Hand-over after visiting the stone hire yard. They rent lifting gear to kitchen and façade fitters, and want a battery vacuum lifting attachment. It hangs from a crane, grips a slab by its face, and lets the fitters bring the slab from flat to upright and turn it by hand. Their present clamps chip edges. With their sister yards they would take 60 a year.

What they need:
- Rated load 425 kg, flat or upright. Slabs are up to 40 mm thick, and a slab's centre may sit 100 mm off ours.
- Twice the rated load held at the point where the low-vacuum alarm comes on, as EN 13155 asks. Most stone is dry and sawn, some is wet and polished.
- It must grip a slab as small as 900 x 450 mm and leave no marks on pale stone.
- Tilt held flat, halfway and upright. Turning has no end and is held at every quarter.
- The crane end is their own sling, 90 mm wide. No more than 1,050 mm from the slab to the top of our gear, because the sheds are low.
- Under 90 kg, so that it can be loaded on a van with a small hoist.
- 60 lifts on one charge, then overnight charging from a 230 V socket.
- If the power fails, it warns at once and holds for at least five minutes. No single slip of the hand may drop a slab.
- It lives outdoors, in rain, slurry and stone dust.

Cost aim: 3,000 euros in materials and labour. They compare us with renting a second man.

For our side: we are a small steel fabrication shop. There is no money for moulds or castings at this volume, and only one person runs the machine tools, so long machining jobs will hold up everything else.

---

**How hard the plate must pull**

The upright slab decides the size, because only friction holds it. 425 kg weighs 4.17 kN, so twice that is 8.34 kN. At friction 0.5 on dry sawn stone I need 16.7 kN of suction. I set the alarm at 70% vacuum, about 71 kPa, which asks for 0.235 m².

A round plate that fits a 450 mm slab is about 430 across. Inside its seal it has 0.12 m², only half of what I need. Two round cups would need a beam and double the pipework. One oval of 800 x 400 has 0.244 m² inside the seal, enough for a centred slab that hangs plumb. Partway up, with the slab 100 off centre, the slab also pulls away from the plate and twists on it. The factor then falls to roughly 1.7, which would limit the lift to 360 kg. A factor of 2 takes 0.244 x 2 / 1.7 = 0.287 m², so I make the oval 880 x 430. It has 0.293 m² and pulls 20.8 kN. A rectangle would gain 11% in area, but its corners are the first to be knocked and peeled.

The plate is S355, 7.94 thick. If the eight rim studs share a centred slab equally, the bending moment at the edge of the central foot is about 430 N m. With the slab 100 off centre it is about 590. Averaged over 430 x 7.94 that is 131 MPa, with more at the foot's corners. If only the foot's 134 mm bore it, that would be 420, above S355's 355, so the corners must be worked out before release. The cure would be a wider foot, as a 12 mm plate adds 11 kg.

Under it lies a 20 mm PVC carrier with a foam seal standing 12 proud and a 6 mm EPDM rubber mat. The slab squeezes the seal until it meets the mat, and the mat gives the friction. PVC grows more than steel, so the carrier hangs on flanged stud sleeves with 2 mm of elastic sealant round each.

**A frame that is also the tank**

A failed supply must not drop the slab, so I need a vacuum reserve. A separate tank would cost a vessel, brackets and height. Instead I weld four mitred lengths of 101.6 x 50.8 x 4 hollow section into an airtight ring, which carries the load as well. This choice serves the cost aim most. The inside is about 4,000 mm² over a mean length of 1,605, or 6.4 litres. At 80% vacuum it meets about 2.0 litres of air under the plate. The squeezed seal drives some 1.7 of them into the tank, which settles at (6.4 x 0.8 - 1.7) / 6.7 = 51%. The slab is gripped at once, and the pump brings it up to the green lamp.

The section's depth also suits the sling. Two laser-cut lugs on its front and back faces stand 101.6 apart. Between them a 42CrMo4 sleeve on an M16 bolt carries the 90 mm sling. With 5.0 kN in all, the sleeve alone sees about 106 MPa.

**Tilting past the frame**

Two legs reach down to the tilt pins. Under the middle of the frame, the upright plate with its long side vertical would strike the ring. I therefore set the pins 22 mm back, and the stud tips pass behind the ring. The price is that a flat slab hangs slightly out of level. Turned upright, the plate sweeps 440 from its axis, and would catch the pendant's lead if the pendant parked 60 lower on the frame.

The upright slab's centre lies about 100 from the tilt axis, which gives 417 N m. An actuator would need power, a brake and guarding, so I use a bought index plunger 136 above the pins. Its 12 mm pin takes 417 / 0.136 = 3.1 kN and bends at about 95 MPa. Halfway up, with the slab also 100 off centre, the lever grows to 140, the moment to about 580 N m and the stress to about 130 MPa. The quadrant has three catch holes, for flat, halfway and upright. A collar and a peg stop the travel half a degree beyond each end.

**Turning without winding up a hose**

A plain hose to the plate would limit the turn. I carry the air through a 12 mm bore in the spindle and a bought rotary union. The 35 mm spindle runs in two flanged bronze bushes. With a centred upright slab the lower bush takes about 13 kN, or 21 MPa, which suits slow hand movement, as greased phosphor bronze bears about 40. An off-centre slab adds the locking pin's push, and the bush then stands still under about 20 kN, or 33 MPa.

A sprung 16 mm pin drops into one of four holes 52 from the axis. A slab 100 off centre puts 417 / 0.052 = 8.0 kN on it. With the plate hanging, that acts 13.8 below the hub and bends the pin at about 280 MPa, so it is quenched and tempered 42CrMo4. A V-ring keeps stone dust from the lower bush.

**What the shop makes, and what it buys**

At 60 a year I keep mostly to laser-cut plate, sawn section, folded sheet and short turned pieces. Plates share a few stock thicknesses. Welding pulls the bracket and legs, so their bearing seats are finished afterwards. The cabinet is 1.21 mm DC01, folded and welded, and sits inside the ring with 4 mm round it for the frame's welds.

I buy the pump, valves, gauges, plunger, pendant, battery and charger. The pump is a 12 V, 90 W twin-head diaphragm unit for 4 m³/h, on rubber buffers. One vacuum switch on the reserve runs it between 74 and 80%. A second sits on the plate's side of every valve and gives the alarm.

The solenoid valve is bistable, so without current it stays gripping. A non-return valve sits in the reserve's own boss, where a torn pump hose cannot empty the tank. Release takes two red buttons held for two seconds. The manual valve must be turned 45° before it slides. A 9 V cell keeps the alarm alive when the main supply fails.

The hose across the tilt joint is 10 x 16 and 380 long. It bends hardest with the plate flat, at an estimated 2.7 diameters, so I order hose that bears full vacuum on a 40 mm radius. The alarm switch's lead crosses close beside the tilt axis, where it moves least.

**Putting it together**

Frame, bracket and cabinet are welded first; the reserve is leak tested and the seats are finished before coating. The bracket goes down over the plate's spindle and gets its thrust washer and nut. The frame is lowered over the cheeks and pinned. The cabinet is bolted in, then its mounting plate, pump, battery and door. For service the door opens 105°, the battery lifts out after its strap, the filter bowl unscrews, and a plug under the ring drains water.

**Against the yard's list**

None of the changes asked for from here on is in the model that follows, and each holds up its release.

- Twice the load, dry: met flat, at 5.0 centred and about 3.3 with the slab 100 off across the plate's short side. Tilted, it is met only on an assumed friction of 0.5. A plumb upright slab has 2.49, but the lifter leans about 8°, so the slab also pulls away from the plate and 2.35 is left. Partway up, the lowest factor is about 2.23. With the slab 100 off centre, friction must also resist the twist and the factor falls to 1.7 x 0.293 / 0.244 = 2.04, too close to pass without a slip test on dry sawn stone.
- Twice the load, wet and polished: missed. At friction 0.3 the factor of 2 holds only to about 300 kg upright and 280 with the slab 100 off centre, and the label must say so, once a slip test on wet polished stone has borne out the 0.3. Heavier wet slabs must also hang in padded belts from the plate that carry twice their weight. These go round while the slab still lies on bearers, and their fastenings must stand no higher than the rim studs, which pass 5 mm behind the ring.
- Slab 40 thick and 100 off centre: the catches carry it, the turn pin at 280 MPa where its steel yields at some 750. Upright shear passes from the spindle's nose into the PVC at about 20 MPa, and the sealant shares the twist. Both are to be tested under proof load.
- Slab of 900 x 450: the plate fits on it, but 880 x 430 leaves only 10 mm all round, and whether the fitters can place it that closely must be tried.
- No marks: to be tested on pale stone.
- Tilt and turn positions: met at the catches, at 0, 45 and 90° and every quarter turn, but an upright slab hangs 8° off plumb. By hand is met only in part. 250 N on the grip gives 64 N m, of which the plate itself takes about 13, so it raises about 52 kg to upright. A heavier slab is tilted on its lower edge while the crane takes the weight, and a hand must steady an off-centre slab before the turn pin is drawn. Slab and plate ask up to about 600 N m of the tilt and 417 of the turn. With a fifth in hand, the tilt needs a self-locking hand-cranked worm gear for 720 N m, and the turn a sprung brake for 500, eased off by hand. A brake cannot lift, so an off-centre slab must be turned while it is flat, where its weight does not resist.
- Height: met, 916 of 1,050. Sling: met, 90 in 101.6.
- Mass: met on estimate as drawn, at 73 to 83 kg. The sling's load is reckoned with the higher figure. That leaves 7 for gear, brake, belts and any wider foot or second sling point. Whether these stay within it, and whether gear and brake find room at the bracket, must still be checked.
- 60 lifts: to be tested. If each costs a minute of pumping at 7.5 A, that is 7.5 Ah of the battery's 12.
- Overnight charge: 12 Ah at 1.5 A is 8 hours, plus losses and a slow finish at 13.8 V. To be tested from an empty battery.
- Warning at once: wired through the separate cell, but not shown. The 12 V sounder must prove loud enough on 9 V, and the board needs a check that notices a flat cell. Holding five minutes: to be tested on rough stone.
- No single slip: met for the grip, at both the pendant and the manual valve. A light slab can still swing, though not fall, if a catch is pulled too early, until the gear and brake are in.
- Rain and dust: to be tested.
- Cost: not costed, and the changes add to it. The frame as tank, hand-set catches, laser-cut plate and bought units serve it, but parts and labour must be priced against the 3,000 euros.
- One machinist, 60 a year: not reckoned. Milling the carrier, boring the seats and turning spindle and sleeves must be timed, and sent out if they hold up other work.

One more point is open: the sling takes no moment, so with an upright slab the whole lifter leans about 8°. The yard must be asked whether that suits them; if not, a second sling point further back must be added for upright slabs, as moving the only one would tip flat slabs. The fitters must steady the slab as they set it. Two guide lines for the side loops must still be added to each lifter, and its instructions must call for props that hold the slab before the sling slackens.

design.py (build123d, millimetres) builds the pieces and their assembly, and ends with product, the parts list, where each made piece names the folder of its shop programs. Part 1 of 4:

FILE: design.py
"""Battery vacuum slab lifter: one oval plate 880 x 430, 425 kg flat or upright, tilted and turned by hand."""
from math import atan2, cos, degrees, pi, radians, sin, tan

from build123d import *


X, Y, Z = Vector(1, 0, 0), Vector(0, 1, 0), Vector(0, 0, 1)
SIDES = (-1, 1)
CUT = Mode.SUBTRACT

# Materials
S235, S355, ALLOY, DC01 = "mild steel S235", "structural steel S355", "alloy steel 42CrMo4", "steel DC01"
GALVANISED, BRONZE, FREE_CUTTING = "galvanised steel DX51D", "phosphor bronze", "free-cutting steel 11SMnPb30"

# Stock and threads: (major diameter, pitch, tap drill)
HEAVY, MEDIUM, LIGHT, SHEET = 7.94, 6.35, 4.76, 1.21
BEND_R = 1.2
BEND_OUT = BEND_R + SHEET
LEAD_IN, BORE_EDGE = 0.5, 0.4
G18, G14, G38 = (9.728, 0.907, 8.8), (13.157, 1.337, 11.8), (16.662, 1.337, 15.5)  # ISO 228 pipe threads
M3, M4, M5, M6, M8 = (3, 0.5, 2.5), (4, 0.7, 3.3), (5, 0.8, 4.2), (6, 1, 5), (8, 1.25, 6.8)
M10, M12 = (10, 1.5, 8.5), (12, 1.75, 10.2)
M12F, M16F, M20F, M22F, M27F, M30F = [(d, 1.5, d - 1.5) for d in (12, 16, 20, 22, 27, 30)]
RELIEF_W, RELIEF_DEPTH = 3, 1.15

# Axes
PIVOT_Y, PIVOT_Z = 22, 84
SLING_Z = 886

# Suction plate
PLATE_L, PLATE_W = 880, 430
SEAL_PROUD, SEAL_INSET = 12, 3
SEAL_W, SEAL_H = 18, 20
CARRIER_T = 20
CARRIER_PORT, TIP_RELIEF_D, TIP_RELIEF = 25, 10, 3
MAT_T, MAT_INSET, MAT_PORT, MAT_KEY_HOLE, STRAINER_H = 6, 27, 22, 12, 6  # the mat's soft lip keeps the strainer in
CHANNEL_W, CHANNELS = 8, ((25, 220), (80, 720), (125, 470))  # (offset, length) of the mat's air channels
PLATE_Z = SEAL_PROUD + CARRIER_T
PLATE_TOP = PLATE_Z + HEAVY
STUD_R, STUD_ANGLE, STUD_INNER, STUD_HOLE, STUD_HEAD = 152, 68, 150, 9, 17.92
STUDS = [(s * ((PLATE_L - PLATE_W) / 2 + STUD_R * cos(radians(a))), STUD_R * sin(radians(a)))
         for s in SIDES for a in (-STUD_ANGLE, 0, STUD_ANGLE)] + [(s * STUD_INNER, 0) for s in SIDES]
STUD_L, STUD_SINK, STUD_BARREL, STUD_BRIM, STUD_BRIM_T = 35, 3, 14, 30, 4
STUD_FLOAT = 2  # of elastic sealant round each sleeve, in which the carrier grows and shrinks
FOOT_W, FOOT_T, FOOT_PITCH = 134, 9.53, 106
FOOT_TOP = PLATE_TOP + FOOT_T
FOOT_BOLTS = [(a * FOOT_PITCH / 2, b * FOOT_PITCH / 2) for a in SIDES for b in SIDES]

# Swivel
HUB_W, HUB_H, HUB_FRONT, HUB_BACK = 63.5, 50.8, 68, 32
HUB_Z, HUB_TOP = PIVOT_Z - HUB_H / 2, PIVOT_Z + HUB_H / 2
RUNNING, END_PLAY = 0.06, 0.8  # foot and hub keep their stock faces; the end play takes up their thickness
HUB_PRESS, TILT_PRESS = 0.08, 0.07  # a bush is bored larger by as much, and closes as it is pressed in
JOURNAL_D, HUB_BORE, HUB_BUSH_L, THRUST_D, HUB_FLANGE_T = 35, 40, 16, 50, 2.5
HEAD_D, HEAD_T, HEAD_WELD, AIR_BORE = 48, 7.5, 6, 12
NOSE_D, NOSE_L, ORING_BORE, ORING_CORD, ORING_GROOVE = CARRIER_PORT - 0.2, 14, 21, 2.5, 3.4
DUST_SEAT_D, DUST_SEAT_T = 56, 2.5  # backs a V-ring V-50A, whose fitted width is 6 to 8
DUST_SEAT_Z = FOOT_TOP + DUST_SEAT_T
SPACER_L = HUB_Z - HUB_FLANGE_T - DUST_SEAT_Z
SHOULDER_Z = HUB_TOP + HUB_FLANGE_T + END_PLAY
SPINDLE_THREAD_L, SPINDLE_FLATS, SPINDLE_NUT_AF, SPINDLE_NUT_H = 23, 22, 41, 13.5
KEYED_D, THRUST_T, KEY_PLAY = 58, 7.5, 0.3
KEEPER_R, KEEPER_STEP = 24.3, 75  # however the nut stands, one of four holes lies beside a flat
KEEPER_HOLES = [(-KEEPER_R * sin(radians(k * KEEPER_STEP)), KEEPER_R * cos(radians(k * KEEPER_STEP))) for k in range(4)]
SPINDLE_TOP = SHOULDER_Z + SPINDLE_THREAD_L

# Turn catch
INDEX_R, INDEX_ANGLE, INDEX_D, INDEX_PLAY = 52, 254, 16, 0.2
PIN_X, PIN_Y = INDEX_R * cos(radians(INDEX_ANGLE)), INDEX_R * sin(radians(INDEX_ANGLE))
PIN_LIFT, PIN_NOSE_L, PIN_COLLAR_D, PIN_STEM_TOP, PIN_THREAD_L = 10, 43, 20, 80, 22
COUPLING_Z, COUPLING_L, LINK_L, JAM_NUT_H = PIN_STEM_TOP - 12, 30, 50, 5
HOUSING_AF, HOUSING_H, HOUSING_THREAD_L = 23.812, 28, 10
HOUSING_BORE, HOUSING_ROOF, HOUSING_GUIDE, HOUSING_TAP_L = 14.5, 6, 10.2, 14
PIN_COLLAR_T = HUB_H / 2 - HOUSING_THREAD_L - PIN_LIFT
SPRING_D, SPRING_WIRE, SPRING_COILS, SPRING_FREE = 13.5, 1.2, 10, 54
SPRING_L = HUB_H / 2 + HOUSING_H - HOUSING_ROOF - PIN_COLLAR_T
LEVER_Y, LEVER_Z, LEVER_L, LEVER_W, BALL_D = 40, 154, 168, 22, 32  # from the tilt axis
LEVER_ARM, LEVER_PIN, LEVER_PLAY, LEVER_NECK = LEVER_Y - PIN_Y, 10, 0.3, 12
LEVER_DIP, LEVER_DIP_L = 11, 30  # passes under the tee on the riser
BALL_FLAT, KNOB_STUD_L, BALL_TAP_L = 13, 12, 14.5  # DIN 319
POST_D, POST_L, POST_SPIGOT = 15, HUB_W / 2 + PIN_X - MEDIUM / 2 - 0.2, 5
POST_JOURNAL, POST_TAP_L, POST_DRILL_L = MEDIUM + 0.4, 10.5, 13
FORK_W, FORK_L = 20, 40

# Tilt bracket; outlines are (y, z, corner radius) from the tilt axis
CHEEK_X = HUB_W / 2 + MEDIUM
QUADRANT_R, CATCH_R, CATCH_ANGLES, CATCH_PULL = 198, 136, (0, 45, 90), 12
PIN_D, PIN_HOLE = 12, 12.4
OVERRUN = 0.5  # degrees from each end catch to its stop, so that the plunger drops in before the stop is met
GRIP_D, GRIP_WALL, GRIP_L, GRIP_AT = 21.3, 2.6, 380, (-256, 5)
GRIP_BORE, GRIP_EDGE = GRIP_D - 2 * GRIP_WALL, 0.8
CHEEK_NOSE = [(-150, 27, 4), (-181, 75, 10), (-230, 75, 12), (-281, 2, 18), (-240, -33, 8), (-190, -HUB_H / 2, 40)]
QUADRANT_HORN = [(-88, QUADRANT_R, 14), (-88, 168, 10), (-54, 140, 20), (-54, 27, 14)]
HANGING_HOLE, HANGING_AT = 10, (183, 3)
PEG_D, PEG_R, PEG_L = 12.7, 70, 18  # upright stop
TAIL_Z = -PEG_D / 2 - PEG_R * sin(radians(OVERRUN))
CHEEK_TAIL = [(84, -HUB_H / 2, 4), (84, TAIL_Z, 3), (54, TAIL_Z, 4), (36, 45, 12), (-30, 45, 12), (-48, 27, 14)]
BLOCK_W, BLOCK_Y = 38.1, -208
PORT_TAP_L, PORT_DRILL_L, SMALL_TAP_L, SMALL_DRILL_L = 12.4, 17, 10.5, 15
TILT_PIN_D, TILT_BUSH_D, TILT_FLANGE_D, TILT_FLANGE_T, SIDE_PLAY = 20, 24, 32, 1.5, 0.5
TILT_SEAT_D, TILT_SEAT_SINK, SEAT_PRESS = 19, 0.5, 0.04  # bored through each cheek into the hub after welding
TILT_HEAD_D, TILT_HEAD_T, LOCK_WASHER_T = 24, 2.5, 2.5
LEG_X = CHEEK_X + SIDE_PLAY + TILT_FLANGE_T
TILT_SLEEVE_L, TILT_SLEEVE_BORE = LEG_X + HEAVY + 2 * SIDE_PLAY - HUB_W / 2, 12.5

# Frame: a ring of hollow section, which is the vacuum reserve
FRAME_W, FRAME_H, FRAME_Z = 402, 502, 578  # inch tube round an opening of 300 x 400
TUBE_DEEP, TUBE_WIDE, TUBE_WALL, TUBE_R = 101.6, 50.8, 4, 6
FRAME_LOW, FRAME_TOP, FRAME_FRONT = FRAME_Z - FRAME_H / 2, FRAME_Z + FRAME_H / 2, -TUBE_DEEP / 2
LEG_R, LEG_SLANT, LEG_L = 26, 10, FRAME_LOW - PIVOT_Z
STOP_D, STOP_L, STOP_UP = 22, 11, 191
STOP_Y, STOP_Z, _ = Vector(-LEG_R - STOP_D / 2, STOP_UP).rotate(Axis.Z, LEG_SLANT + OVERRUN)
WEB_H, WEB_Y = 26, -34
LUG_W, LUG_R, LUG_SHOULDER, LUG_L, LUG_HOLE = 100, 30, 28, 96, 22.7
SLEEVE_D, SLEEVE_WALL, SLEEVE_L = 22.225, 2.9, TUBE_DEEP + 2 * (HEAVY + SIDE_PLAY)
HANDLE_D, HANDLE_WALL, HANDLE_X, HANDLE_Y = 22.225, 2, 187.5, -194
VENT_HOLE, VENT_HOLE_Z = 3, 20  # weld vent
ARM_W, ARM_L = 25, 215
LOOP_D, LOOP_W, LOOP_H, LOOP_R, LOOP_Z = 7.938, 80, 72, 16, 298
BEARER_W, BEARER_L = 30, FRAME_W - 2 * TUBE_WIDE
SOCKET_TAP_L, SPIGOT_L, SPIGOT_PLAY = 12.5, 2.5, 0.2
SMALL_SOCKET, VALVE_SOCKET, CHEEK_SOCKET = (19, 16, 16), (25, 30, 20), (25, 17, 20)  # (outside, length, seat)
PUMP_PORT, VALVE_PORT, GAUGE_PORT = ((TUBE_WIDE - FRAME_W) / 2, 757), (25, 350), (83, 344)
SENSOR_PORT = (28, 568)  # (y, z) on the left tube, behind the cabinet

# Cabinet; places on door and mounting plate are (x, z) from its middle, on its walls (y, z)
CAB_W, CAB_H, CAB_FRONT = 292, 392, -158  # 4 all round clear the fillet welds in the corners of the frame
CAB_BACK = 2
SHELL_W, SHELL_H = CAB_W - 2 * SHEET, CAB_H - 2 * SHEET
LIP_Y, CAP_FLANGE = -137, 12
COLLAR_Y, MOUTH_W, MOUTH_H = -151.5, 252, 352
DOOR_GAP, DOOR_DEEP = 3, 17
DOOR_H = SHELL_H - 2 * DOOR_GAP
GASKET_W, GASKET_T = 11, 8
HINGE_AT, HINGE_PIN_D, HINGE_PIN_L, HINGE_THREAD_L, HINGE_HEAD = (137, -149), 5.5, 4, 6, (8.5, 2.4)
HINGE_HOLE, HINGE_PAD_T, HINGE_PAD_L = HINGE_PIN_D + 0.3, 1.9, 25
PAD_NOSE, PAD_HEEL = CAB_FRONT - HINGE_AT[1], LIP_Y - HINGE_AT[1]
DOOR_SWING, EAR_H = 105, 12  # the open door's face meets an ear on each hinge pad
EAR_X = -PAD_NOSE * tan(radians(DOOR_SWING / 2))
KNUCKLE_D, KNUCKLE_L, KNUCKLE_NECK, KNUCKLE_NECK_L = 10, 12, 8, SHEET + DOOR_GAP - HINGE_PAD_T - SIDE_PLAY
KNUCKLE_TAP_L, KNUCKLE_DRILL_L = 8, 10.5
PANEL_HOLE, FUSE_HOLE, GLAND_HOLE, VENT_D, METER_CUT = 22.5, 12.3, 16.3, 30, (21, 33)
LOCK_FLATS, FUSE_FLATS = 20.1, 11.2
NOTCH_W, NOTCH_TOP = 3.2, 13  # key notch of the main switch, IEC 60947-5-1
DOOR_BEADS, BEAD_W, BEAD_DEEP = [((130, 130), (94, 174)), ((88, 120), (174, 174))], 1.5, 0.3  # (xs, zs); engraved
LOCKS = [(-104, 93), (-104, -93)]
RED_AT, SOUNDER_AT, GREEN_AT = [(x, 55) for x in (-9, 40, 89)]
SWITCH_AT, FUSE_AT, METER_AT = [(x, -10) for x, _ in (RED_AT, SOUNDER_AT, GREEN_AT)]
LOCK_DEEP = LIP_Y + SHEET - CAB_FRONT
LEFT_GLANDS, RIGHT_GLAND = [(-88, -48), (-114, -48)], (-90, 122)
LEFT_VENT, RIGHT_VENT, BREATHER_AT = (-87, 8), (-95, -120), (124, -110)
WALL_PORT, WALL_SCREWS = (-88, 86), [(a * 16, b * 21) for a in SIDES for b in SIDES]
BACK_GLAND, FLOOR_GLAND = (-85, 75), (124, -72)  # for the leads of the two vacuum switches
BLANK_SCREWS = [(-82, -68), (-82, -131)]  # they close two fixing holes of the left wall
CLEAT_AT, CLEAT_W, CLEAT_T, CLEAT_SCREWS = (-118, 26), 20, 3.04, [(0, s * 45) for s in SIDES]
CLEAT_FOOT, CLEAT_RISE, CLEAT_TIP = 66, 25, 109

# Inside the cabinet
MOUNT_W, MOUNT_H, MOUNT_T, M8_NUT_H = 240, 340, LIGHT, 6.8
MOUNT_WINDOWS = [(120, 82, (-27, -116)), (76, 110, (-68, 78)), (90, 125, (48, 92)), (76, 66, (22, -27))]  # (width, height, middle)
MOUNT_Y = CAB_BACK - SHEET - M8_NUT_H - MOUNT_T
CAB_BOLTS = [(a * 105, b * 155) for a in SIDES for b in SIDES]
MANIFOLD_T, MANIFOLD_W, MANIFOLD_H, SMALL_BORE = 25.4, 44.45, 60, 8
WALL_TAP_L, WALL_DRILL_L, RIBBED_WASHER_T = 10.5, 13, 0.5
PUMP_AT, PUMP_W, PUMP_CASE_H, PUMP_THROW = (66, 84, 61), 72, 84, 3.5
PUMP_DISC_D, PUMP_DOME_H, YOKE_WINDOW = 34, 4.8, 40
PUMP_PORT_Y, PUMP_PORT_Z = 60, MOUNT_Y - WALL_PORT[0] - PUMP_AT[2]
PUMP_FEET, BUFFER_H, PUMP_FOOT_T = [(-80, -41), (-80, 41), (44, -25), (44, 25)], 15, 4
EXHAUST_AT, EXHAUST_HOSE = (-80, 122), [(-49, -64, 712), (-73, -48, 703)]
PUMP_SCREWS = [(a * 29, b * 29) for a in SIDES for b in SIDES]
DIAPHRAGM_T, DIAPHRAGM_SEAT, VALVE_PLATE_T, FLAP_T, PUMP_COVER_T = 2, 1.6, 7, 1, 20
MOTOR_D, MOTOR_L = 64, 90
RAIL_AT, RAIL_L, RAIL_PITCH = (-76, -6), 84, 68
BREAKER_X, RELAY_X, TERMINAL_H, TERMINAL_XS = -103, -85.8, 44, [-74.5 + 6.2 * k for k in range(6)]
BOARD_AT, BOARD_W, BOARD_H, BOARD_T, BOARD_LIFT = (22, -27), 104, 76, 1.6, 10
BOARD_HOLES = [(a * (BOARD_W / 2 - 5), b * (BOARD_H / 2 - 5)) for a in SIDES for b in SIDES]
PLUG_Y, PLUG_PITCH, PLUG_H = -29, 3.81, 20
PLUGS = {"supply": (-36, 2), "pendant": (-18, 5), "valve": (0, 2), "door": (18, 5), "switch": (36, 2)}  # (x, poles)
CHARGER_AT, CHARGER_SIZE, CHARGER_PITCH = (98, -72), (40, 110, 36), 122
EARTH_AT, DOOR_EARTH_AT, WALL_EARTH_Z = (106, 12), (105, -45), -40
WELD_STUD_L, STUD_FLANGE_T, EYE_SEAT, EYE_T, EYE_REACH, EYE_LEVEL = 12, 0.8, 1.8, 0.8, 15, 2.4
LOOM_OUT, LOOM_LOW, LOOM_LEVEL = 72, -142, 7
CLAMP_AT, DOOR_CLAMP_Y, CLAMP_L, CLAMP_W = (86, -116), -84, 48, 10
DOOR_LEAD, DOOR_CORES = (5, 76), [(d, 98 - 4 * k) for k, d in enumerate((3, 2, 3, 2, 2))]  # (diameter, x)
BRACKET_W, BRACKET_FOOT, BRACKET_H, BRACKET_HOLE = 24, 18, LOOM_OUT - LOOM_LEVEL, 4.5
BRACKET_AT, BRACKET_HOLES = (CLAMP_AT[0] - CLAMP_L / 2 - 1, CLAMP_AT[1]), [(-11, s * 6) for s in SIDES]
BATTERY_AT, BATTERY_SIZE, TAB_H, RECEPTACLE_L = (-37, -77), (151, 98, 95), 6, 21
STRAP_W, STRAP_FOOT, STRAP_GAP, PAD_T = 30, 20, 2.5, 3
STRAP_SPAN = BATTERY_SIZE[0] + 1 + SHEET
STRAP_PITCH = STRAP_SPAN + STRAP_FOOT + 2
TRAY_L, TRAY_SPAN, TRAY_LIP = STRAP_SPAN + 2 * STRAP_FOOT, BATTERY_SIZE[1] + SHEET + 0.4, 16
GUARD_X, GUARD_W, GUARD_H, GUARD_R = CAB_BOLTS[0][0] - BATTERY_AT[0], 30, 52, 4
FLOOR_Z = FRAME_Z - SHELL_H / 2

# Pipework
ENGAGE, SMALL_ENGAGE = 10, 8
ELBOW_MOUTH, ELBOW_NECK, SMALL_MOUTH, SMALL_NECK = 25, 22, 19, 28
TAIL_HEX, TAIL_BARB, SMALL_HEX, SMALL_BARB = 7, 20, 6, 18
HOSE_D, HOSE_BORE, SMALL_HOSE_D = 16, 10, 14
UNION_L, RISER_L, NIPPLE_L, ROTOR_HEX, ROTARY_L = 45, 76, 60, 9, 45
VALVE_INLET, VALVE_OUTLET, VALVE_EXHAUST, COIL_X = 29, (-19, -26), (-32, 26), -84
SLIDE_NOSE, SLIDE_SLEEVE_L, SLIDE_TRAVEL, SLIDE_L = 16, 52, 10, 90
SLIDE_TURN, BAYONET_Z, BAYONET_R, BAYONET_PIN, BAYONET_SLOT = 45, 11, 15, 3, 3.2  # locks the sleeve against venting
ELEMENT_D, ELEMENT_SEAT = 14, 5
FILTER_L, BOWL_SEAT, BOWL_THREAD_L, BOWL_L, CHECK_L, SENSOR_L = 55, 14, 8, 36, 24, 48
WALL_ELBOW_LEAN = 45
HOSE_DROP, HOSE_LEAD = 64, 30  # from each collar to the first corner of the hose across the tilt joint
HOSE_LOOP = [(-68, 48, 174), (-80, 48, 56)]
SWIVEL_HOSE = [(13, -96, 260), (13, -118, 210)]
RESERVE_HOSE = [(-175, -110, 753), (-173, -127, 735), (-171, -128, 710)]

# Clips of the outer leads; each place is that of the clip's screw
CLIP_W, CLIP_T, CLIP_LEVEL, CLIP_REACH = 12, 1.6, 5, 12
ARM_CLIP_Y = -158
HUB_CLIP, LEG_CLIPS = (3, HUB_BACK, 4), [(8, 170), (-26, 220)]  # from the tilt axis; the lead passes between stop peg and spindle nut

# Pendant
PENDANT_AT, PENDANT_LEAN = (-5, 466), 20  # parked here, it and its lead stay in front of an upright slab and the turning plate
PENDANT_W, PENDANT_L, PENDANT_R, PENDANT_WALL = 72, 246, 14, 3
MAGNET_H, MAGNET_STUD, SEAM_LOW, SEAM_HIGH, PENDANT_FACE = 20, 32, 41, 47, 74
BUTTON_WELL, BUTTON_H = 5, 3.5  # the buttons lie below the case's face, where a flat knock misses them
POCKET_Y, GRIP_RIBS_Y = 90, 98
BUTTON_YS = [43 - 30 * k for k in range(4)]
BOOT_L, BOOT_LEAN = 172, 6
LEAD_D, COIL_R, COIL_PITCH = 6, 8.5, 8  # the coil is heat set by the lead's maker
COIL_RUN_OUT = [(5, 30), (28, 90)]  # (rise, slope) of the last two quarter turns, which open out toward the bow over the boot
COIL_LINE = [(-214, 80, 747), (-211, 79, 677), (-213, 78, 614), (-228, 77, 550), (-249, 53, 482), (-252, 28, 413),
             (-248, 12, 340), (-246, 7, 284), (-245, 0, 227), (-235, -32, 201), (-227, -76, 233), (-220, -106, 284), (-214, -140, 337)]

# Gauges and door devices
GAUGE_D, GAUGE_DEEP, SMALL_GAUGE_D, SMALL_GAUGE_DEEP = 66, 32, 44, 24
GAUGE_STEM, DIAL_DEEP, ADAPTER_H = 12, 4, 14
CAM_T, DEVICE_DEEP, SWITCH_DEEP = 4, 36, 44
STRIP_AT, STRIP_L, STRIP_W, STRIP_H, TAPE_T = (40, -66), 120, 16, 14, 1.1
CELL_AT, CELL_SIZE, HOLDER_WALL, HOLDER_END = (-52, -20), (26.5, 48.5, 17.5), 1.5, 4  # IEC 6LR61
PLUG_PARK, PLUG_STANDOFF, PLUG_NECK, PLUG_SHOULDER, PLUG_CLIP_H = (-73, 7), 21, 22, 26, 12


# ---------------------------------------------------------------- sketches and features that recur

def along(point, way, x_dir=None):
    """The place at a point whose z axis points that way."""
    return Plane(origin=point, x_dir=x_dir, z_dir=way).location


def spot(place, x=0, y=0, z=0):
    return (place * Pos(x, y, z)).position


def outline(corners, plane=Plane.XY):
    """A polygon; a third number rounds that corner."""
    points = [c[:2] for c in corners]
    if sum(a[0] * b[1] - b[0] * a[1] for a, b in zip(points, points[1:] + points[:1])) < 0:
        points.reverse()
    with BuildSketch(plane) as sketch:
        Polygon(*points, align=None)
        for x, y, radius in (c for c in corners if len(c) == 3):
            fillet(sketch.vertices().sort_by_distance((x, y, 0))[0], radius)
    return sketch.sketch


def chamfered(corners):
    """A turned profile of (radius, z); a third number chamfers that corner."""
    points = []
    for k, corner in enumerate(corners):
        here = Vector(corner[:2])
        if len(corner) == 2:
            points.append(corner)
            continue
        for other in (corners[k - 1], corners[(k + 1) % len(corners)]):
            point = here + (Vector(other[:2]) - here).normalized() * corner[2]
            points.append((point.X, point.Y))
    return points


def half_section(corners):
    return outline(chamfered(corners), Plane.XZ)


def folded(middle, plane=Plane.XY, thickness=SHEET, radius=BEND_R):
    """The section of a bent sheet, from the corners of its middle line."""
    points = [Vector(p) for p in middle]
    normals = [Z.cross(b - a).normalized() for a, b in zip(points, points[1:])]
    faces = []
    for side in SIDES:
        shift = side * thickness / 2
        bends = [(*tuple(p + (a + b) * (shift / (1 + a.dot(b))))[:2], radius if side * a.cross(b).Z > 0 else radius + thickness)
                 for p, a, b in zip(points[1:], normals, normals[1:])]
        faces.append([tuple(points[0] + normals[0] * shift)[:2], *bends, tuple(points[-1] + normals[-1] * shift)[:2]])
    return outline(faces[0] + faces[1][::-1], plane)


def oval(inset, z=0):
    with BuildSketch(Plane.XY.offset(z)) as sketch:
        SlotOverall(PLATE_L - 2 * inset, PLATE_W - 2 * inset)
    return sketch.sketch


def hexagon(flats, z=0):
    with BuildSketch(Plane.XY.offset(z)) as sketch:
        RegularPolygon(flats / 2, 6, major_radius=False)
    return sketch.sketch


def panel(width, height, radius, z=0, at=(0, 0), plane=Plane.XY):
    with BuildSketch(plane.offset(z)) as sketch, Locations(at):
        RectangleRounded(width, height, radius)
    return sketch.sketch


def barrel(d, start, end, mode=Mode.ADD):
    """A cylinder between two points, or between two heights on the z axis."""
    start, end = [Z * p if isinstance(p, (int, float)) else Vector(p) for p in (start, end)]
    with Locations(along((start + end) / 2, end - start)):
        Cylinder(d / 2, (end - start).length, mode=mode)


def brick(xs, ys, zs, mode=Mode.ADD):
    with Locations(tuple(sum(span) / 2 for span in (xs, ys, zs))):
        Box(*(abs(b - a) for a, b in (xs, ys, zs)), mode=mode)


def two_flats(d, across, low, high):
    for side in SIDES:
        brick((side * across / 2, side * d), (-d, d), (low, high), CUT)


def double_d(d, across):
    with BuildSketch() as sketch:
        Circle(d / 2)
        Rectangle(across, 2 * d, mode=Mode.INTERSECT)
    return sketch.sketch


def holes(d, places):
    with Locations(*places):
        Hole(d / 2)


def drilled(d, depth, at, way):
    """A blind hole that ends in the drill's point."""
    at = Vector(at)
    barrel(d, at, at + way * depth, CUT)
    with Locations(along(at + way * depth, way)):
        Cone(d / 2, 0, d / 2 / tan(radians(59)), align=(Align.CENTER, Align.CENTER, Align.MIN), mode=CUT)


def tapped(thread, thread_depth, drill_depth, at, way):
    drilled(thread[2], drill_depth, at, way)
    barrel(thread[0], at, Vector(at) + way * thread_depth, CUT)


def rims(builder, d):
    return builder.edges().filter_by(GeomType.CIRCLE).filter_by(lambda edge: abs(edge.radius - d / 2) < 1e-4)


# ---------------------------------------------------------------- suction plate

def make_oval_plate():
    with BuildPart() as plate:
        extrude(oval(0), HEAVY)
        holes(STUD_HOLE, STUDS)
        holes(HEAD_D + 2 * HEAD_WELD + 2, [(0, 0)])  # clears the fillet weld round the spindle's head
        holes(M8[0], FOOT_BOLTS)
    return plate.part


def make_seal_carrier():
    with BuildPart() as carrier:
        extrude(oval(0), CARRIER_T)
        extrude(oval(SEAL_INSET) - oval(SEAL_INSET + SEAL_W), SEAL_H - SEAL_PROUD, mode=CUT)
        holes(CARRIER_PORT, [(0, 0)])
        with Locations(*[(*at, CARRIER_T) for at in FOOT_BOLTS]):
            Hole(TIP_RELIEF_D / 2, TIP_RELIEF)
        with Locations(*[along(at, -Z) for at in STUDS]):
            CounterBoreHole(STUD_BARREL / 2 + STUD_FLOAT, STUD_BRIM / 2 + STUD_FLOAT, STUD_SINK + STUD_BRIM_T)
        chamfer(rims(carrier, CARRIER_PORT).sort_by(Axis.Z)[-1], 2 * LEAD_IN)
    return carrier.part


def make_seal():
    with BuildPart() as seal:
        extrude(oval(SEAL_INSET), SEAL_H)
        extrude(oval(SEAL_INSET + SEAL_W), SEAL_H, mode=CUT)
    return seal.part


def make_friction_mat():  # takes the slab once the seal is squeezed
    with BuildPart() as mat:
        extrude(oval(MAT_INSET), MAT_T)
        with BuildSketch():
            Circle(MAT_PORT / 2)
            with Locations((0, -CHANNELS[-1][0])):  # runs out into the gap along the seal
                Rectangle(CHANNEL_W, PLATE_W, align=(Align.CENTER, Align.MIN))
            for y, length in CHANNELS:
                with Locations((0, -y), (0, y)):
                    SlotOverall(length, CHANNEL_W)
        extrude(amount=MAT_T, mode=CUT)
        holes(MAT_KEY_HOLE, STUDS)
    return mat.part


def make_index_foot():
    with BuildPart() as foot:
        extrude(panel(FOOT_W, FOOT_W, 4), FOOT_T)
        holes(JOURNAL_D, [(0, 0)])
        holes(STUD_HOLE, FOOT_BOLTS)
        with PolarLocations(INDEX_R, 4, INDEX_ANGLE):
            Hole(INDEX_D / 2)
        chamfer(rims(foot, JOURNAL_D) + rims(foot, INDEX_D), LEAD_IN)
    return foot.part


SPINDLE_SHOULDER, SPINDLE_END, SPINDLE_TIP = SHOULDER_Z - PLATE_TOP, SPINDLE_TOP - PLATE_TOP, -HEAD_T - NOSE_L
ORING_Z = -HEAD_T - NOSE_L / 2
SPINDLE_PROFILE = [
    (0, SPINDLE_TIP), (NOSE_D / 2, SPINDLE_TIP, 1), (NOSE_D / 2, -HEAD_T), (HEAD_D / 2, -HEAD_T, LEAD_IN),
    (HEAD_D / 2, 0, LEAD_IN), ((JOURNAL_D - RUNNING) / 2, 0), ((JOURNAL_D - RUNNING) / 2, SPINDLE_SHOULDER, LEAD_IN),
    (M27F[0] / 2, SPINDLE_SHOULDER), (M27F[0] / 2, SPINDLE_END, 1.2), (0, SPINDLE_END)]


def groove(root_d, low, high):
    revolve(half_section([(root_d / 2, low), (root_d, low), (root_d, high), (root_d / 2, high)]), Axis.Z, mode=CUT)


def make_spindle():  # carries the plate on its head and the vacuum through its bore
    with BuildPart() as spindle:
        revolve(half_section(SPINDLE_PROFILE), Axis.Z)
        groove(ORING_BORE, ORING_Z - ORING_GROOVE / 2, ORING_Z + ORING_GROOVE / 2)
        groove(M27F[0] - 2 * RELIEF_DEPTH, SPINDLE_SHOULDER, SPINDLE_SHOULDER + RELIEF_W)
        two_flats(M27F[0], SPINDLE_FLATS, SPINDLE_SHOULDER, SPINDLE_END)
        holes(AIR_BORE, [(0, 0)])
        tapped(G38, PORT_TAP_L, PORT_DRILL_L, (0, 0, SPINDLE_END), -Z)
    return spindle.part


def ring_profile(d, length, edge=LEAD_IN):
    return [(0, 0), (d / 2, 0, edge), (d / 2, length, edge), (0, length)]


def stepped_profile(big_d, big_l, small_d, small_l, edge=0.4):
    """A shoulder at z = 0, with the smaller diameter above it."""
    return [(0, -big_l), (big_d / 2, -big_l, edge), (big_d / 2, 0), (small_d / 2, 0), (small_d / 2, small_l, edge), (0, small_l)]


def bored(profile, bore):
    with BuildPart() as piece:
        revolve(half_section(profile), Axis.Z)
        holes(bore, [(0, 0)])
        chamfer(rims(piece, bore), BORE_EDGE)
    return piece.part


SPACER_RING = stepped_profile(DUST_SEAT_D, DUST_SEAT_T, THRUST_D, SPACER_L), JOURNAL_D + 0.1
HUB_BUSH = stepped_profile(THRUST_D - 1, HUB_FLANGE_T, HUB_BORE + HUB_PRESS, HUB_BUSH_L), JOURNAL_D + HUB_PRESS
TILT_BUSH = stepped_profile(TILT_FLANGE_D, TILT_FLANGE_T, TILT_BUSH_D + TILT_PRESS, HEAVY - 0.2), TILT_PIN_D + TILT_PRESS
TILT_JOURNAL_L, TILT_NOSE_END = TILT_SLEEVE_L - MEDIUM - SIDE_PLAY, TILT_SLEEVE_L + TILT_SEAT_SINK
TILT_JOURNAL_R, TILT_NOSE_R = (TILT_PIN_D - RUNNING) / 2, (TILT_SEAT_D + SEAT_PRESS) / 2
TILT_SLEEVE = [
    (0, -TILT_HEAD_T), (TILT_HEAD_D / 2, -TILT_HEAD_T, BORE_EDGE), (TILT_HEAD_D / 2, 0), (TILT_JOURNAL_R, 0),
    (TILT_JOURNAL_R, TILT_JOURNAL_L - LEAD_IN), (TILT_NOSE_R, TILT_JOURNAL_L + SIDE_PLAY / 2), (TILT_NOSE_R, TILT_NOSE_END, BORE_EDGE),
    (0, TILT_NOSE_END)], TILT_SLEEVE_BORE
STUD_SLEEVE_PROFILE = stepped_profile(STUD_BRIM, STUD_BRIM_T, STUD_BARREL, CARRIER_T - STUD_SINK - STUD_BRIM_T)
STOP_COLLAR = ring_profile(STOP_D, STOP_L), PIN_HOLE
KNUCKLE_PROFILE = stepped_profile(KNUCKLE_D, KNUCKLE_L, KNUCKLE_NECK, KNUCKLE_NECK_L)


def make_spacer_ring():  # the parked lifter stands on it; its shoulder holds the dust ring's lip against the hub
    return bored(*SPACER_RING)


def make_thrust_washer():  # the load hangs on it; the spindle's flats drive it, and a screw in it keeps the nut
    with BuildPart() as ring:
        barrel(KEYED_D, 0, THRUST_T)
        extrude(double_d(M27F[0] + KEY_PLAY, SPINDLE_FLATS + KEY_PLAY), THRUST_T, mode=CUT)
        holes(M4[0], KEEPER_HOLES)
    return ring.part


def make_stud_sleeve():  # the stud clamps it to the plate, steel on steel; the carrier lies on its brim
    with BuildPart() as sleeve:
        revolve(half_section(STUD_SLEEVE_PROFILE), Axis.Z)
        with Locations(along(Z * -STUD_BRIM_T, -Z)):
            CounterSinkHole(STUD_HOLE / 2, STUD_HEAD / 2, counter_sink_angle=90)
    return sleeve.part


def make_hub_bush():
    return bored(*HUB_BUSH)


def make_tilt_bush():
    return bored(*TILT_BUSH)


def make_tilt_sleeve():  # its nose is pressed into the cheek, so that the locking washers bite on a head that cannot turn
    return bored(*TILT_SLEEVE)


def make_stop_collar():
    return bored(*STOP_COLLAR)


def make_hinge_knuckle():
    with BuildPart() as knuckle:
        revolve(half_section(KNUCKLE_PROFILE), Axis.Z)
        tapped(M4, KNUCKLE_TAP_L, KNUCKLE_DRILL_L, Z * KNUCKLE_NECK_L, -Z)
    return knuckle.part


# ---------------------------------------------------------------- tilt bracket

CATCH_HOLES = [(CATCH_R * sin(radians(a)), CATCH_R * cos(radians(a))) for a in CATCH_ANGLES]


def make_quadrant():
    with BuildPart() as cheek:
        corners = [*CHEEK_NOSE, (QUADRANT_R, -HUB_H / 2, 8), (QUADRANT_R, QUADRANT_R, QUADRANT_R), *QUADRANT_HORN]
        extrude(outline(corners), MEDIUM)
        holes(TILT_SEAT_D, [(0, 0)])
        holes(GRIP_D + 0.3, [GRIP_AT])
        holes(PIN_HOLE, [*CATCH_HOLES, (STOP_Y, STOP_Z)])
        holes(HANGING_HOLE, [HANGING_AT])
        holes(LEVER_PIN, [(LEVER_Y, LEVER_Z)])
        holes(CHEEK_SOCKET[2], [(BLOCK_Y, 0)])
    return cheek.part


def make_right_cheek():
    with BuildPart() as cheek:
        extrude(outline([*CHEEK_NOSE, *CHEEK_TAIL]), MEDIUM)
        holes(TILT_SEAT_D, [(0, 0)])
        holes(GRIP_D + 0.3, [GRIP_AT])
    return cheek.part


def make_hub():  # its origin is where the tilt and turn axes cross
    with BuildPart() as hub:
        brick((-HUB_W / 2, HUB_W / 2), (-HUB_FRONT, HUB_BACK), (-HUB_H / 2, HUB_H / 2))
        holes(HUB_BORE, [(0, 0)])
        chamfer(rims(hub, HUB_BORE), LEAD_IN)
        holes(INDEX_D, [(PIN_X, PIN_Y)])
        mouth = Vector(PIN_X, PIN_Y, HUB_H / 2)
        barrel(M22F[2], mouth, (PIN_X, PIN_Y, 0), CUT)
        barrel(M22F[0], mouth, mouth - Z * HOUSING_TAP_L, CUT)
        barrel(M12[0], X * -HUB_W, X * HUB_W, CUT)
        for side in SIDES:
            barrel(TILT_SEAT_D, X * side * (HUB_W / 2 - TILT_SEAT_SINK), X * side * HUB_W, CUT)
        barrel(M5[0], HUB_CLIP, Vector(HUB_CLIP) - Y * HUB_BACK, CUT)  # ends in the bore, between the bushes
    return hub.part


def make_cross_block():
    with BuildPart() as block:
        Box(HUB_W, BLOCK_W, BLOCK_W)
        drilled(AIR_BORE, HUB_W / 2, X * (-HUB_W / 2), X)
        tapped(G38, PORT_TAP_L, PORT_DRILL_L, Y * (BLOCK_W / 2), -Y)
        tapped(G14, SMALL_TAP_L, SMALL_DRILL_L, Z * (BLOCK_W / 2), -Z)
    return block.part


def tube(d, wall, length):
    with BuildPart() as piece:
        with BuildSketch():
            Circle(d / 2)
            Circle(d / 2 - wall, mode=CUT)
        extrude(amount=length)
    return piece.part


def make_grip_tube():
    with BuildPart() as grip:
        add(tube(GRIP_D, GRIP_WALL, GRIP_L))
        chamfer(rims(grip, GRIP_BORE), GRIP_EDGE)
    return grip.part


PIN_TIP_R, PIN_GUIDE_R = (INDEX_D - INDEX_PLAY) / 2, (INDEX_D - RUNNING) / 2
TURN_PIN_PROFILE = [
    (0, -PIN_NOSE_L), (PIN_TIP_R, -PIN_NOSE_L, 1), (PIN_TIP_R, PIN_LIFT - PIN_NOSE_L), (PIN_GUIDE_R, PIN_LIFT + 1 - PIN_NOSE_L),
    (PIN_GUIDE_R, 0), (PIN_COLLAR_D / 2, 0, LEAD_IN), (PIN_COLLAR_D / 2, PIN_COLLAR_T, LEAD_IN), (M10[0] / 2, PIN_COLLAR_T),
    (M10[0] / 2, PIN_STEM_TOP, 1), (0, PIN_STEM_TOP)]
HOUSING_PROFILE = [
    (0, -HOUSING_THREAD_L), (M22F[0] / 2, -HOUSING_THREAD_L, 1), (M22F[0] / 2, 0), (HOUSING_AF / 2 + 2, 0),
    (HOUSING_AF / 2 + 2, HOUSING_H, 2.5), (0, HOUSING_H)]
POST_PROFILE = [
    (0, -POST_SPIGOT), ((LEVER_PIN - SPIGOT_PLAY) / 2, -POST_SPIGOT, LEAD_IN), ((LEVER_PIN - SPIGOT_PLAY) / 2, 0), (POST_D / 2, 0),
    (POST_D / 2, POST_L, LEAD_IN), (LEVER_PIN / 2, POST_L), (LEVER_PIN / 2, POST_L + POST_JOURNAL, 0.3), (0, POST_L + POST_JOURNAL)]


def make_turn_pin():
    with BuildPart() as pin:
        revolve(half_section(TURN_PIN_PROFILE), Axis.Z)
    return pin.part


def make_turn_spring():
    return tube(SPRING_D, SPRING_WIRE, SPRING_L)


def make_spring_housing():
    with BuildPart() as housing:
        extrude(hexagon(HOUSING_AF, -HOUSING_THREAD_L), HOUSING_THREAD_L + HOUSING_H)
        revolve(half_section(HOUSING_PROFILE), Axis.Z, mode=Mode.INTERSECT)
        groove(M22F[0] - 2 * RELIEF_DEPTH, -RELIEF_W, 0)
        barrel(HOUSING_BORE, -HOUSING_THREAD_L, HOUSING_H - HOUSING_ROOF, CUT)
        holes(HOUSING_GUIDE, [(0, 0)])
    return housing.part


def make_lever_post():
    with BuildPart() as post:
        revolve(half_section(POST_PROFILE), Axis.Z)
        tapped(M6, POST_TAP_L, POST_DRILL_L, Z * (POST_L + POST_JOURNAL), -Z)
    return post.part


def make_turn_lever():
    end = BALL_FLAT - LEVER_L
    edge = [(LEVER_W / 2, LEVER_W / 2, 10), (end + 26, LEVER_W / 2, 20), (end, LEVER_NECK / 2, 1)]
    flank = [(LEVER_DIP_L / 2 + LEVER_DIP, LEVER_W / 2), (LEVER_DIP_L / 2, LEVER_W / 2 - LEVER_DIP)]
    dip = [(side * y - LEVER_Y, z, 8) for side in (1, -1) for y, z in flank[::side]]
    with BuildPart() as lever:
        extrude(outline([edge[0], *dip, *edge[1:], *[(y, -z, r) for y, z, r in reversed(edge)]]), MEDIUM)
        holes(LEVER_PIN + LEVER_PLAY, [(0, 0)])
        with BuildSketch(), Locations((-LEVER_ARM, 0)):
            SlotCenterToCenter(3, LEVER_PIN + LEVER_PLAY)
        extrude(amount=MEDIUM, mode=CUT)
    return lever.part


# ---------------------------------------------------------------- frame

def reserve_tube(length, ports=()):
    """A mitred side of the reserve along x, its long face up. Ports are (diameter, point, way in)."""
    with BuildPart() as side:
        extrude(panel(TUBE_DEEP, TUBE_WIDE, TUBE_R, plane=Plane.YZ), length / 2, both=True)
        room = panel(TUBE_DEEP - 2 * TUBE_WALL, TUBE_WIDE - 2 * TUBE_WALL, TUBE_R - TUBE_WALL, plane=Plane.YZ)
        extrude(room, length / 2, both=True, mode=CUT)
        for end in SIDES:
            split(bisect_by=Plane((end * (length - TUBE_WIDE) / 2, 0, 0), z_dir=(-end, 0, 1)))
        for d, at, way in ports:
            barrel(d, at, Vector(at) + way * 2 * TUBE_WALL, CUT)
    return side.part


LEFT_TUBE_PORTS = [(SMALL_SOCKET[2], (PUMP_PORT[1] - FRAME_Z, FRAME_FRONT, 0), Y),
                   (SMALL_SOCKET[2], (SENSOR_PORT[1] - FRAME_Z, SENSOR_PORT[0], -TUBE_WIDE / 2), Z)]
BOTTOM_TUBE_PORTS = [(socket[2], (-x, FRAME_FRONT, FRAME_LOW + TUBE_WIDE / 2 - z), Y)
                     for socket, (x, z) in ((VALVE_SOCKET, VALVE_PORT), (SMALL_SOCKET, GAUGE_PORT))]
BOTTOM_TUBE_PORTS += [(SMALL_SOCKET[2], (0, 0, TUBE_WIDE / 2), -Z)]  # drains the water that the reserve traps


def make_top_tube():
    return reserve_tube(FRAME_W)


def make_bottom_tube():
    return reserve_tube(FRAME_W, BOTTOM_TUBE_PORTS)


def make_left_tube():
    return reserve_tube(FRAME_H, LEFT_TUBE_PORTS)


def make_right_tube():
    return reserve_tube(FRAME_H)


def socket_profile(outside, length, seat):
    spigot = (seat - SPIGOT_PLAY) / 2
    return [(0, -SPIGOT_L), (spigot, -SPIGOT_L, LEAD_IN), (spigot, 0), (outside / 2, 0), (outside / 2, length, 1), (0, length)]


def weld_socket(sizes, thread):
    with BuildPart() as socket:
        revolve(half_section(socket_profile(*sizes)), Axis.Z)
        holes(thread[2], [(0, 0)])
        barrel(thread[0], sizes[1] - SOCKET_TAP_L, sizes[1], CUT)
    return socket.part


def make_small_boss():
    return weld_socket(SMALL_SOCKET, G14)


def make_valve_boss():
    return weld_socket(VALVE_SOCKET, G38)


def make_cheek_boss():
    return weld_socket(CHEEK_SOCKET, G38)


def leg(*cuts):
    slant = radians(LEG_SLANT)
    toe = (-LEG_R * cos(slant), -LEG_R * sin(slant))
    with BuildPart() as plate:
        with BuildSketch():
            with BuildLine():
                Polyline((LEG_R, 0), (LEG_R, LEG_L), (-LEG_R / cos(slant) - LEG_L * tan(slant), LEG_L), toe)
                ThreePointArc(toe, (0, -LEG_R), (LEG_R, 0))
            make_face()
        extrude(amount=HEAVY, dir=Z)
        holes(TILT_BUSH_D, [(0, 0)])
        for d, places in cuts:
            holes(d, places)
    return plate.part


def make_left_leg():
    return leg((M20F[0], [(0, CATCH_R)]))


def make_right_leg():
    return leg((PEG_D + SPIGOT_PLAY, [(0, PEG_R)]), (M5[0], LEG_CLIPS))


def make_leg_web():
    with BuildPart() as web:
        brick((-LEG_X, LEG_X), (-WEB_H, 0), (0, MEDIUM))
    return web.part


def make_stop_peg():
    with BuildPart() as peg:
        barrel(PEG_D, 0, PEG_L)
    return peg.part


def make_lug():
    flank = radians(30)
    tangent = Vector(LUG_R * cos(flank), LUG_R * sin(flank))
    edge = [(tangent.X, tangent.Y), (LUG_W / 2, -LUG_SHOULDER), (LUG_W / 2, -LUG_L)]
    with BuildPart() as lug:
        with BuildSketch():
            with BuildLine():
                Polyline(*edge, *[(-x, y) for x, y in reversed(edge)])
                ThreePointArc((-tangent.X, tangent.Y), (0, LUG_R), tangent)
            make_face()
        extrude(amount=HEAVY, dir=Z)
        holes(LUG_HOLE, [(0, 0)])
    return lug.part


def make_sling_sleeve():  # lies in the sling; its bolt clamps it end to end, and the lugs swing on it
    return tube(SLEEVE_D, SLEEVE_WALL, SLEEVE_L)


def make_handle_tube():
    with BuildPart() as handle:
        add(tube(HANDLE_D, HANDLE_WALL, FRAME_H))
        barrel(VENT_HOLE, (0, 0, VENT_HOLE_Z), (0, HANDLE_D, VENT_HOLE_Z), CUT)
    return handle.part


def make_handle_arm():
    with BuildPart() as arm:
        with BuildSketch():
            Rectangle(ARM_W, ARM_L, align=(Align.CENTER, Align.MIN))
            Circle(ARM_W / 2)
        extrude(amount=MEDIUM)
        fillet(arm.edges().filter_by(Axis.Z).group_by(Axis.Y)[-1], 3)
    return arm.part


def make_side_loop():
    with BuildPart() as loop:
        with BuildLine(Plane.YZ):
            FilletPolyline((-LOOP_W / 2, LOOP_H), (-LOOP_W / 2, 0), (LOOP_W / 2, 0), (LOOP_W / 2, LOOP_H), radius=LOOP_R)
        with BuildSketch(Plane((0, -LOOP_W / 2, LOOP_H))):
            Circle(LOOP_D / 2)
        sweep()
    return loop.part


def make_cabinet_bearer():
    with BuildPart() as bearer:
        brick((-BEARER_L / 2, BEARER_L / 2), (-BEARER_W / 2, BEARER_W / 2), (0, LIGHT))
        holes(STUD_HOLE, [(x, 0) for x, z in CAB_BOLTS if z > 0])
    return bearer.part


# ---------------------------------------------------------------- cabinet

LEFT_WALL_HOLES = [(G14[0] + 1, WALL_PORT), (VENT_D, LEFT_VENT), *[(GLAND_HOLE, at) for at in LEFT_GLANDS],
                   *[(4.5, (WALL_PORT[0] + y, WALL_PORT[1] + z)) for y, z in WALL_SCREWS], *[(4.5, at) for at in BLANK_SCREWS]]
RIGHT_WALL_HOLES = [(VENT_D, RIGHT_VENT), (GLAND_HOLE, RIGHT_GLAND), *[(4.5, (CLEAT_AT[0] + y, CLEAT_AT[1] + z)) for y, z in CLEAT_SCREWS]]
BACK_WALL_HOLES = [(10.2, EXHAUST_AT), (GLAND_HOLE, BACK_GLAND), *[(STUD_HOLE, at) for at in CAB_BOLTS]]
STRAP_STUDS = [(BATTERY_AT[0] + s * STRAP_PITCH / 2, BATTERY_AT[1]) for s in SIDES]
STRAP_HOLE, TRAY_HOLE = 5.8, 7.5
ROOF_HOLES = [(HINGE_HOLE, HINGE_AT)]
FLOOR_HOLES = [*ROOF_HOLES, (GLAND_HOLE, BREATHER_AT), (GLAND_HOLE, FLOOR_GLAND)]
BEND_RELIEF = 1.5

def make_cabinet_shell():
    wall, collar, lip = (SHELL_W - SHEET) / 2, (MOUTH_W - SHEET) / 2, LIP_Y + SHEET / 2
    half = [(collar, COLLAR_Y), (collar, lip), (wall, lip), (wall, CAB_BACK - SHEET / 2)]
    with BuildPart() as shell:
        extrude(folded(half + [(-x, y) for x, y in reversed(half)]), SHELL_H / 2, both=True)
        for side in SIDES:
            for end in SIDES:  # notches clear the bends of roof and floor, and the door's flanges
                brick((side * (SHELL_W / 2 - BEND_OUT), side * CAB_W), (CAB_FRONT, CAB_BACK), (end * (SHELL_H / 2 - BEND_R), end * CAB_H), CUT)
                brick((0, side * (MOUTH_W / 2 + BEND_R)), (CAB_FRONT, LIP_Y + SHEET), (end * MOUTH_H / 2, end * CAB_H), CUT)
        for side, cuts in zip(SIDES, (LEFT_WALL_HOLES, RIGHT_WALL_HOLES)):
            for d, (y, z) in cuts:
                barrel(d, (0, y, z), (side * CAB_W, y, z), CUT)
        for d, (x, z) in BACK_WALL_HOLES:
            barrel(d, (x, MOUNT_Y, z), (x, CAB_BACK, z), CUT)
    return shell.part


def end_cap(way, cuts):
    """Roof or floor: its outer face lies at z = 0, its flanges lap the shell, and its lip carries a hinge screw."""
    wall = (CAB_W - SHEET) / 2
    middle = [(-wall, way * CAP_FLANGE), (-wall, way * SHEET / 2), (wall, way * SHEET / 2), (wall, way * CAP_FLANGE)]
    lip = CAB_W / 2 - BEND_OUT - BEND_RELIEF
    with BuildPart() as cap:
        extrude(folded(middle, Plane.XZ.offset(-CAB_BACK)), CAB_BACK - LIP_Y)
        extrude(outline([(-lip, LIP_Y), (-lip, CAB_FRONT, 2), (lip, CAB_FRONT, 2), (lip, LIP_Y)]), way * SHEET)
        for d, at in cuts:
            holes(d, [at])
    return cap.part


def make_cabinet_roof():
    return end_cap(-1, ROOF_HOLES)


def make_cabinet_floor():
    return end_cap(1, FLOOR_HOLES)


SILL_H, SILL_W, SILL_COLLAR_W = (SHELL_H - MOUTH_H) / 2, MOUTH_W + 2 * BEND_R, MOUTH_W - 2 * SHEET


def make_cabinet_sill():  # closes the sealing collar above and below
    with BuildPart() as sill:
        middle = [(SHEET / 2, 0), (SHEET / 2, SILL_H + SHEET / 2), (COLLAR_Y - LIP_Y, SILL_H + SHEET / 2)]
        extrude(folded(middle, Plane.YZ), SILL_COLLAR_W / 2, both=True)
        brick((-SILL_W / 2, SILL_W / 2), (0, SHEET), (0, SILL_H - BEND_R - BEND_RELIEF))
    return sill.part


def door_cutouts():
    lock, fuse = double_d(PANEL_HOLE, LOCK_FLATS), double_d(FUSE_HOLE, FUSE_FLATS)
    with BuildSketch() as sketch:
        with Locations(*LOCKS):
            add(lock)
        with Locations(FUSE_AT):
            add(fuse)
        with Locations(RED_AT, SOUNDER_AT, GREEN_AT, SWITCH_AT):
            Circle(PANEL_HOLE / 2)
        with Locations(SWITCH_AT):
            Rectangle(NOTCH_W, NOTCH_TOP, align=(Align.CENTER, Align.MIN))
        with Locations(METER_AT):
            Rectangle(*METER_CUT)
    return sketch.sketch


def make_door():
    """Its outer face lies at z = 0."""
    with BuildPart() as door:
        for plane, across, length in ((Plane.XZ, SHELL_W, DOOR_H), (Plane.YZ, DOOR_H, SHELL_W)):
            wall = (across - SHEET) / 2
            middle = [(-wall, -DOOR_DEEP), (-wall, -SHEET / 2), (wall, -SHEET / 2), (wall, -DOOR_DEEP)]
            extrude(folded(middle, plane), length / 2 - BEND_OUT, both=True)
        extrude(door_cutouts(), -SHEET, mode=CUT)
        for (left, right), (low, high) in DOOR_BEADS:
            with Locations(*[((left + right) / 2, side * (low + high) / 2) for side in SIDES]):
                Box(max(right - left, BEAD_W), max(high - low, BEAD_W), 2 * BEAD_DEEP, mode=CUT)
        hinge = Vector(HINGE_AT[0], 0, CAB_FRONT - HINGE_AT[1])
        barrel(KNUCKLE_NECK + SPIGOT_PLAY, hinge - Y * CAB_H, hinge + Y * CAB_H, CUT)
    return door.part


def make_door_gasket():
    with BuildPart() as gasket:
        extrude(panel(MOUTH_W + GASKET_W, MOUTH_H + GASKET_W, 8), GASKET_T)
        extrude(panel(MOUTH_W - GASKET_W, MOUTH_H - GASKET_W, 2), GASKET_T, mode=CUT)
    return gasket.part


def make_hinge_pad():  # stiffens the lip that the door hangs on, and stops the door
    ear, level = EAR_X + HINGE_PAD_T / 2, HINGE_PAD_T / 2
    with BuildPart() as pad:
        middle = [(-HINGE_PAD_L, level), (ear, level), (ear, EAR_H)]
        extrude(folded(middle, Plane.XZ.offset(-PAD_HEEL), HINGE_PAD_T, HINGE_PAD_T), PAD_HEEL - PAD_NOSE)
        holes(HINGE_HOLE, [(0, 0)])
    return pad.part


def make_upper_hinge_pad():
    with BuildPart() as pad:
        mirror(make_hinge_pad(), Plane.XY)
    return pad.part


def make_cord_cleat():
    low, high = CLEAT_T / 2, CLEAT_T / 2 + CLEAT_RISE
    half = [(CLEAT_TIP, high), (CLEAT_FOOT + CLEAT_RISE, high), (CLEAT_FOOT, low)]
    with BuildPart() as cleat:
        extrude(folded(half + [(-y, z) for y, z in reversed(half)], Plane.YZ, CLEAT_T, CLEAT_T), CLEAT_W / 2, both=True)
        for end in (0, -1):
            fillet(cleat.edges().filter_by(Axis.Z).group_by(Axis.Y)[end], CLEAT_W / 4)
        holes(4.5, CLEAT_SCREWS)
    return cleat.part


BUFFERS = [(PUMP_AT[0] + x, PUMP_AT[1] + y) for x, y in PUMP_FEET]
RAIL_SCREWS = [(RAIL_AT[0] + s * RAIL_PITCH / 2, RAIL_AT[1]) for s in SIDES]
CHARGER_SCREWS = [(CHARGER_AT[0], CHARGER_AT[1] + s * CHARGER_PITCH / 2) for s in SIDES]
BOARD_POSTS = [(BOARD_AT[0] + x, BOARD_AT[1] + y) for x, y in BOARD_HOLES]
BRACKET_SCREWS = [(BRACKET_AT[0] + x, BRACKET_AT[1] + y) for x, y in BRACKET_HOLES]
MOUNT_M4 = [*BUFFERS, *RAIL_SCREWS, *CHARGER_SCREWS, *BRACKET_SCREWS]


def make_mounting_plate():
    with BuildPart() as plate:
        extrude(panel(MOUNT_W, MOUNT_H, 5), -MOUNT_T)
        for width, height, at in MOUNT_WINDOWS:
            extrude(panel(width, height, 10, at=at), -MOUNT_T, mode=CUT)
        holes(STUD_HOLE, CAB_BOLTS)
        holes(M5[0], [EARTH_AT])
        holes(M4[0], MOUNT_M4)
        holes(M3[0], BOARD_POSTS)
    return plate.part


def make_loom_bracket():
    crown = BRACKET_H - SHEET / 2
    with BuildPart() as bracket:
        extrude(folded([(-BRACKET_FOOT, SHEET / 2), (0, SHEET / 2), (0, crown), (CLAMP_L + 1, crown)], Plane.XZ), BRACKET_W / 2, both=True)
        holes(BRACKET_HOLE, BRACKET_HOLES)
    return bracket.part


STRAP_H = BATTERY_SIZE[2] + STRAP_GAP


def make_battery_strap():
    half = [(STRAP_SPAN / 2 + STRAP_FOOT, SHEET / 2), (STRAP_SPAN / 2, SHEET / 2), (STRAP_SPAN / 2, STRAP_H + SHEET / 2)]
    with BuildPart() as strap:
        extrude(folded(half + [(-x, z) for x, z in reversed(half)], Plane.XZ), STRAP_W / 2, both=True)
        holes(STRAP_HOLE, [(s * STRAP_PITCH / 2, 0) for s in SIDES])
    return strap.part


def make_battery_tray():  # a tab on its rear lip guards the battery from the tip of the cabinet's bolt
    half = [(TRAY_SPAN / 2, TRAY_LIP), (TRAY_SPAN / 2, SHEET / 2)]
    with BuildPart() as tray:
        extrude(folded(half + [(-y, z) for y, z in reversed(half)], Plane.YZ), TRAY_L / 2, both=True)
        left, right = [GUARD_X + s * GUARD_W / 2 for s in SIDES]
        guard = [(left, TRAY_LIP), (right, TRAY_LIP), (right, GUARD_H, GUARD_R), (left, GUARD_H, GUARD_R)]
        extrude(outline(guard, Plane.XZ.offset(-TRAY_SPAN / 2)), SHEET / 2, both=True)
        holes(TRAY_HOLE, [(s * STRAP_PITCH / 2, 0) for s in SIDES])
    return tray.part


def make_battery_pad():
    with BuildPart() as pad:
        extrude(panel(BATTERY_SIZE[0] - 30, STRAP_W, 3), PAD_T)
    return pad.part


MANIFOLD_PORTS = [(X * (-MANIFOLD_T / 2), X), (Z * (MANIFOLD_H / 2), -Z)]


def make_wall_manifold():  # leads the reserve's hose through the wall and carries the filter
    with BuildPart() as block:
        Box(MANIFOLD_T, MANIFOLD_W, MANIFOLD_H)
        drilled(SMALL_BORE, MANIFOLD_H / 2, *MANIFOLD_PORTS[1])
        for at, way in MANIFOLD_PORTS:
            tapped(G14, SMALL_TAP_L, SMALL_DRILL_L, at, way)
        for y, z in WALL_SCREWS:
            tapped(M4, WALL_TAP_L, WALL_DRILL_L, (-MANIFOLD_T / 2, y, z), X)
    return block.part


def make_control_board():
    with BuildPart() as board:
        brick((-BOARD_W / 2, BOARD_W / 2), (-BOARD_H / 2, BOARD_H / 2), (0, BOARD_T))
        holes(3.2, BOARD_HOLES)
    return board.part


# ---------------------------------------------------------------- bought: fasteners

HEX_FLATS = {4: 7, 5: 8, 8: 13, 10: 16, 12: 18, 16: 24, 20: 30}
BOLT_HEAD_H = {5: 3.5, 8: 5.3, 12: 7.5, 16: 10}


def hex_body(flats, low, high):
    """A hexagon with its corners chamfered."""
    r, corner = flats / 2 - 0.1, flats * 0.58
    drop = (corner - r) * tan(radians(35))
    with BuildPart(mode=Mode.PRIVATE) as body:
        extrude(hexagon(flats, low), high - low)
        crown = [(0, low), (r, low), (corner, low + drop), (corner, high - drop), (r, high), (0, high)]
        revolve(half_section(crown), Axis.Z, mode=Mode.INTERSECT)
    return body.part
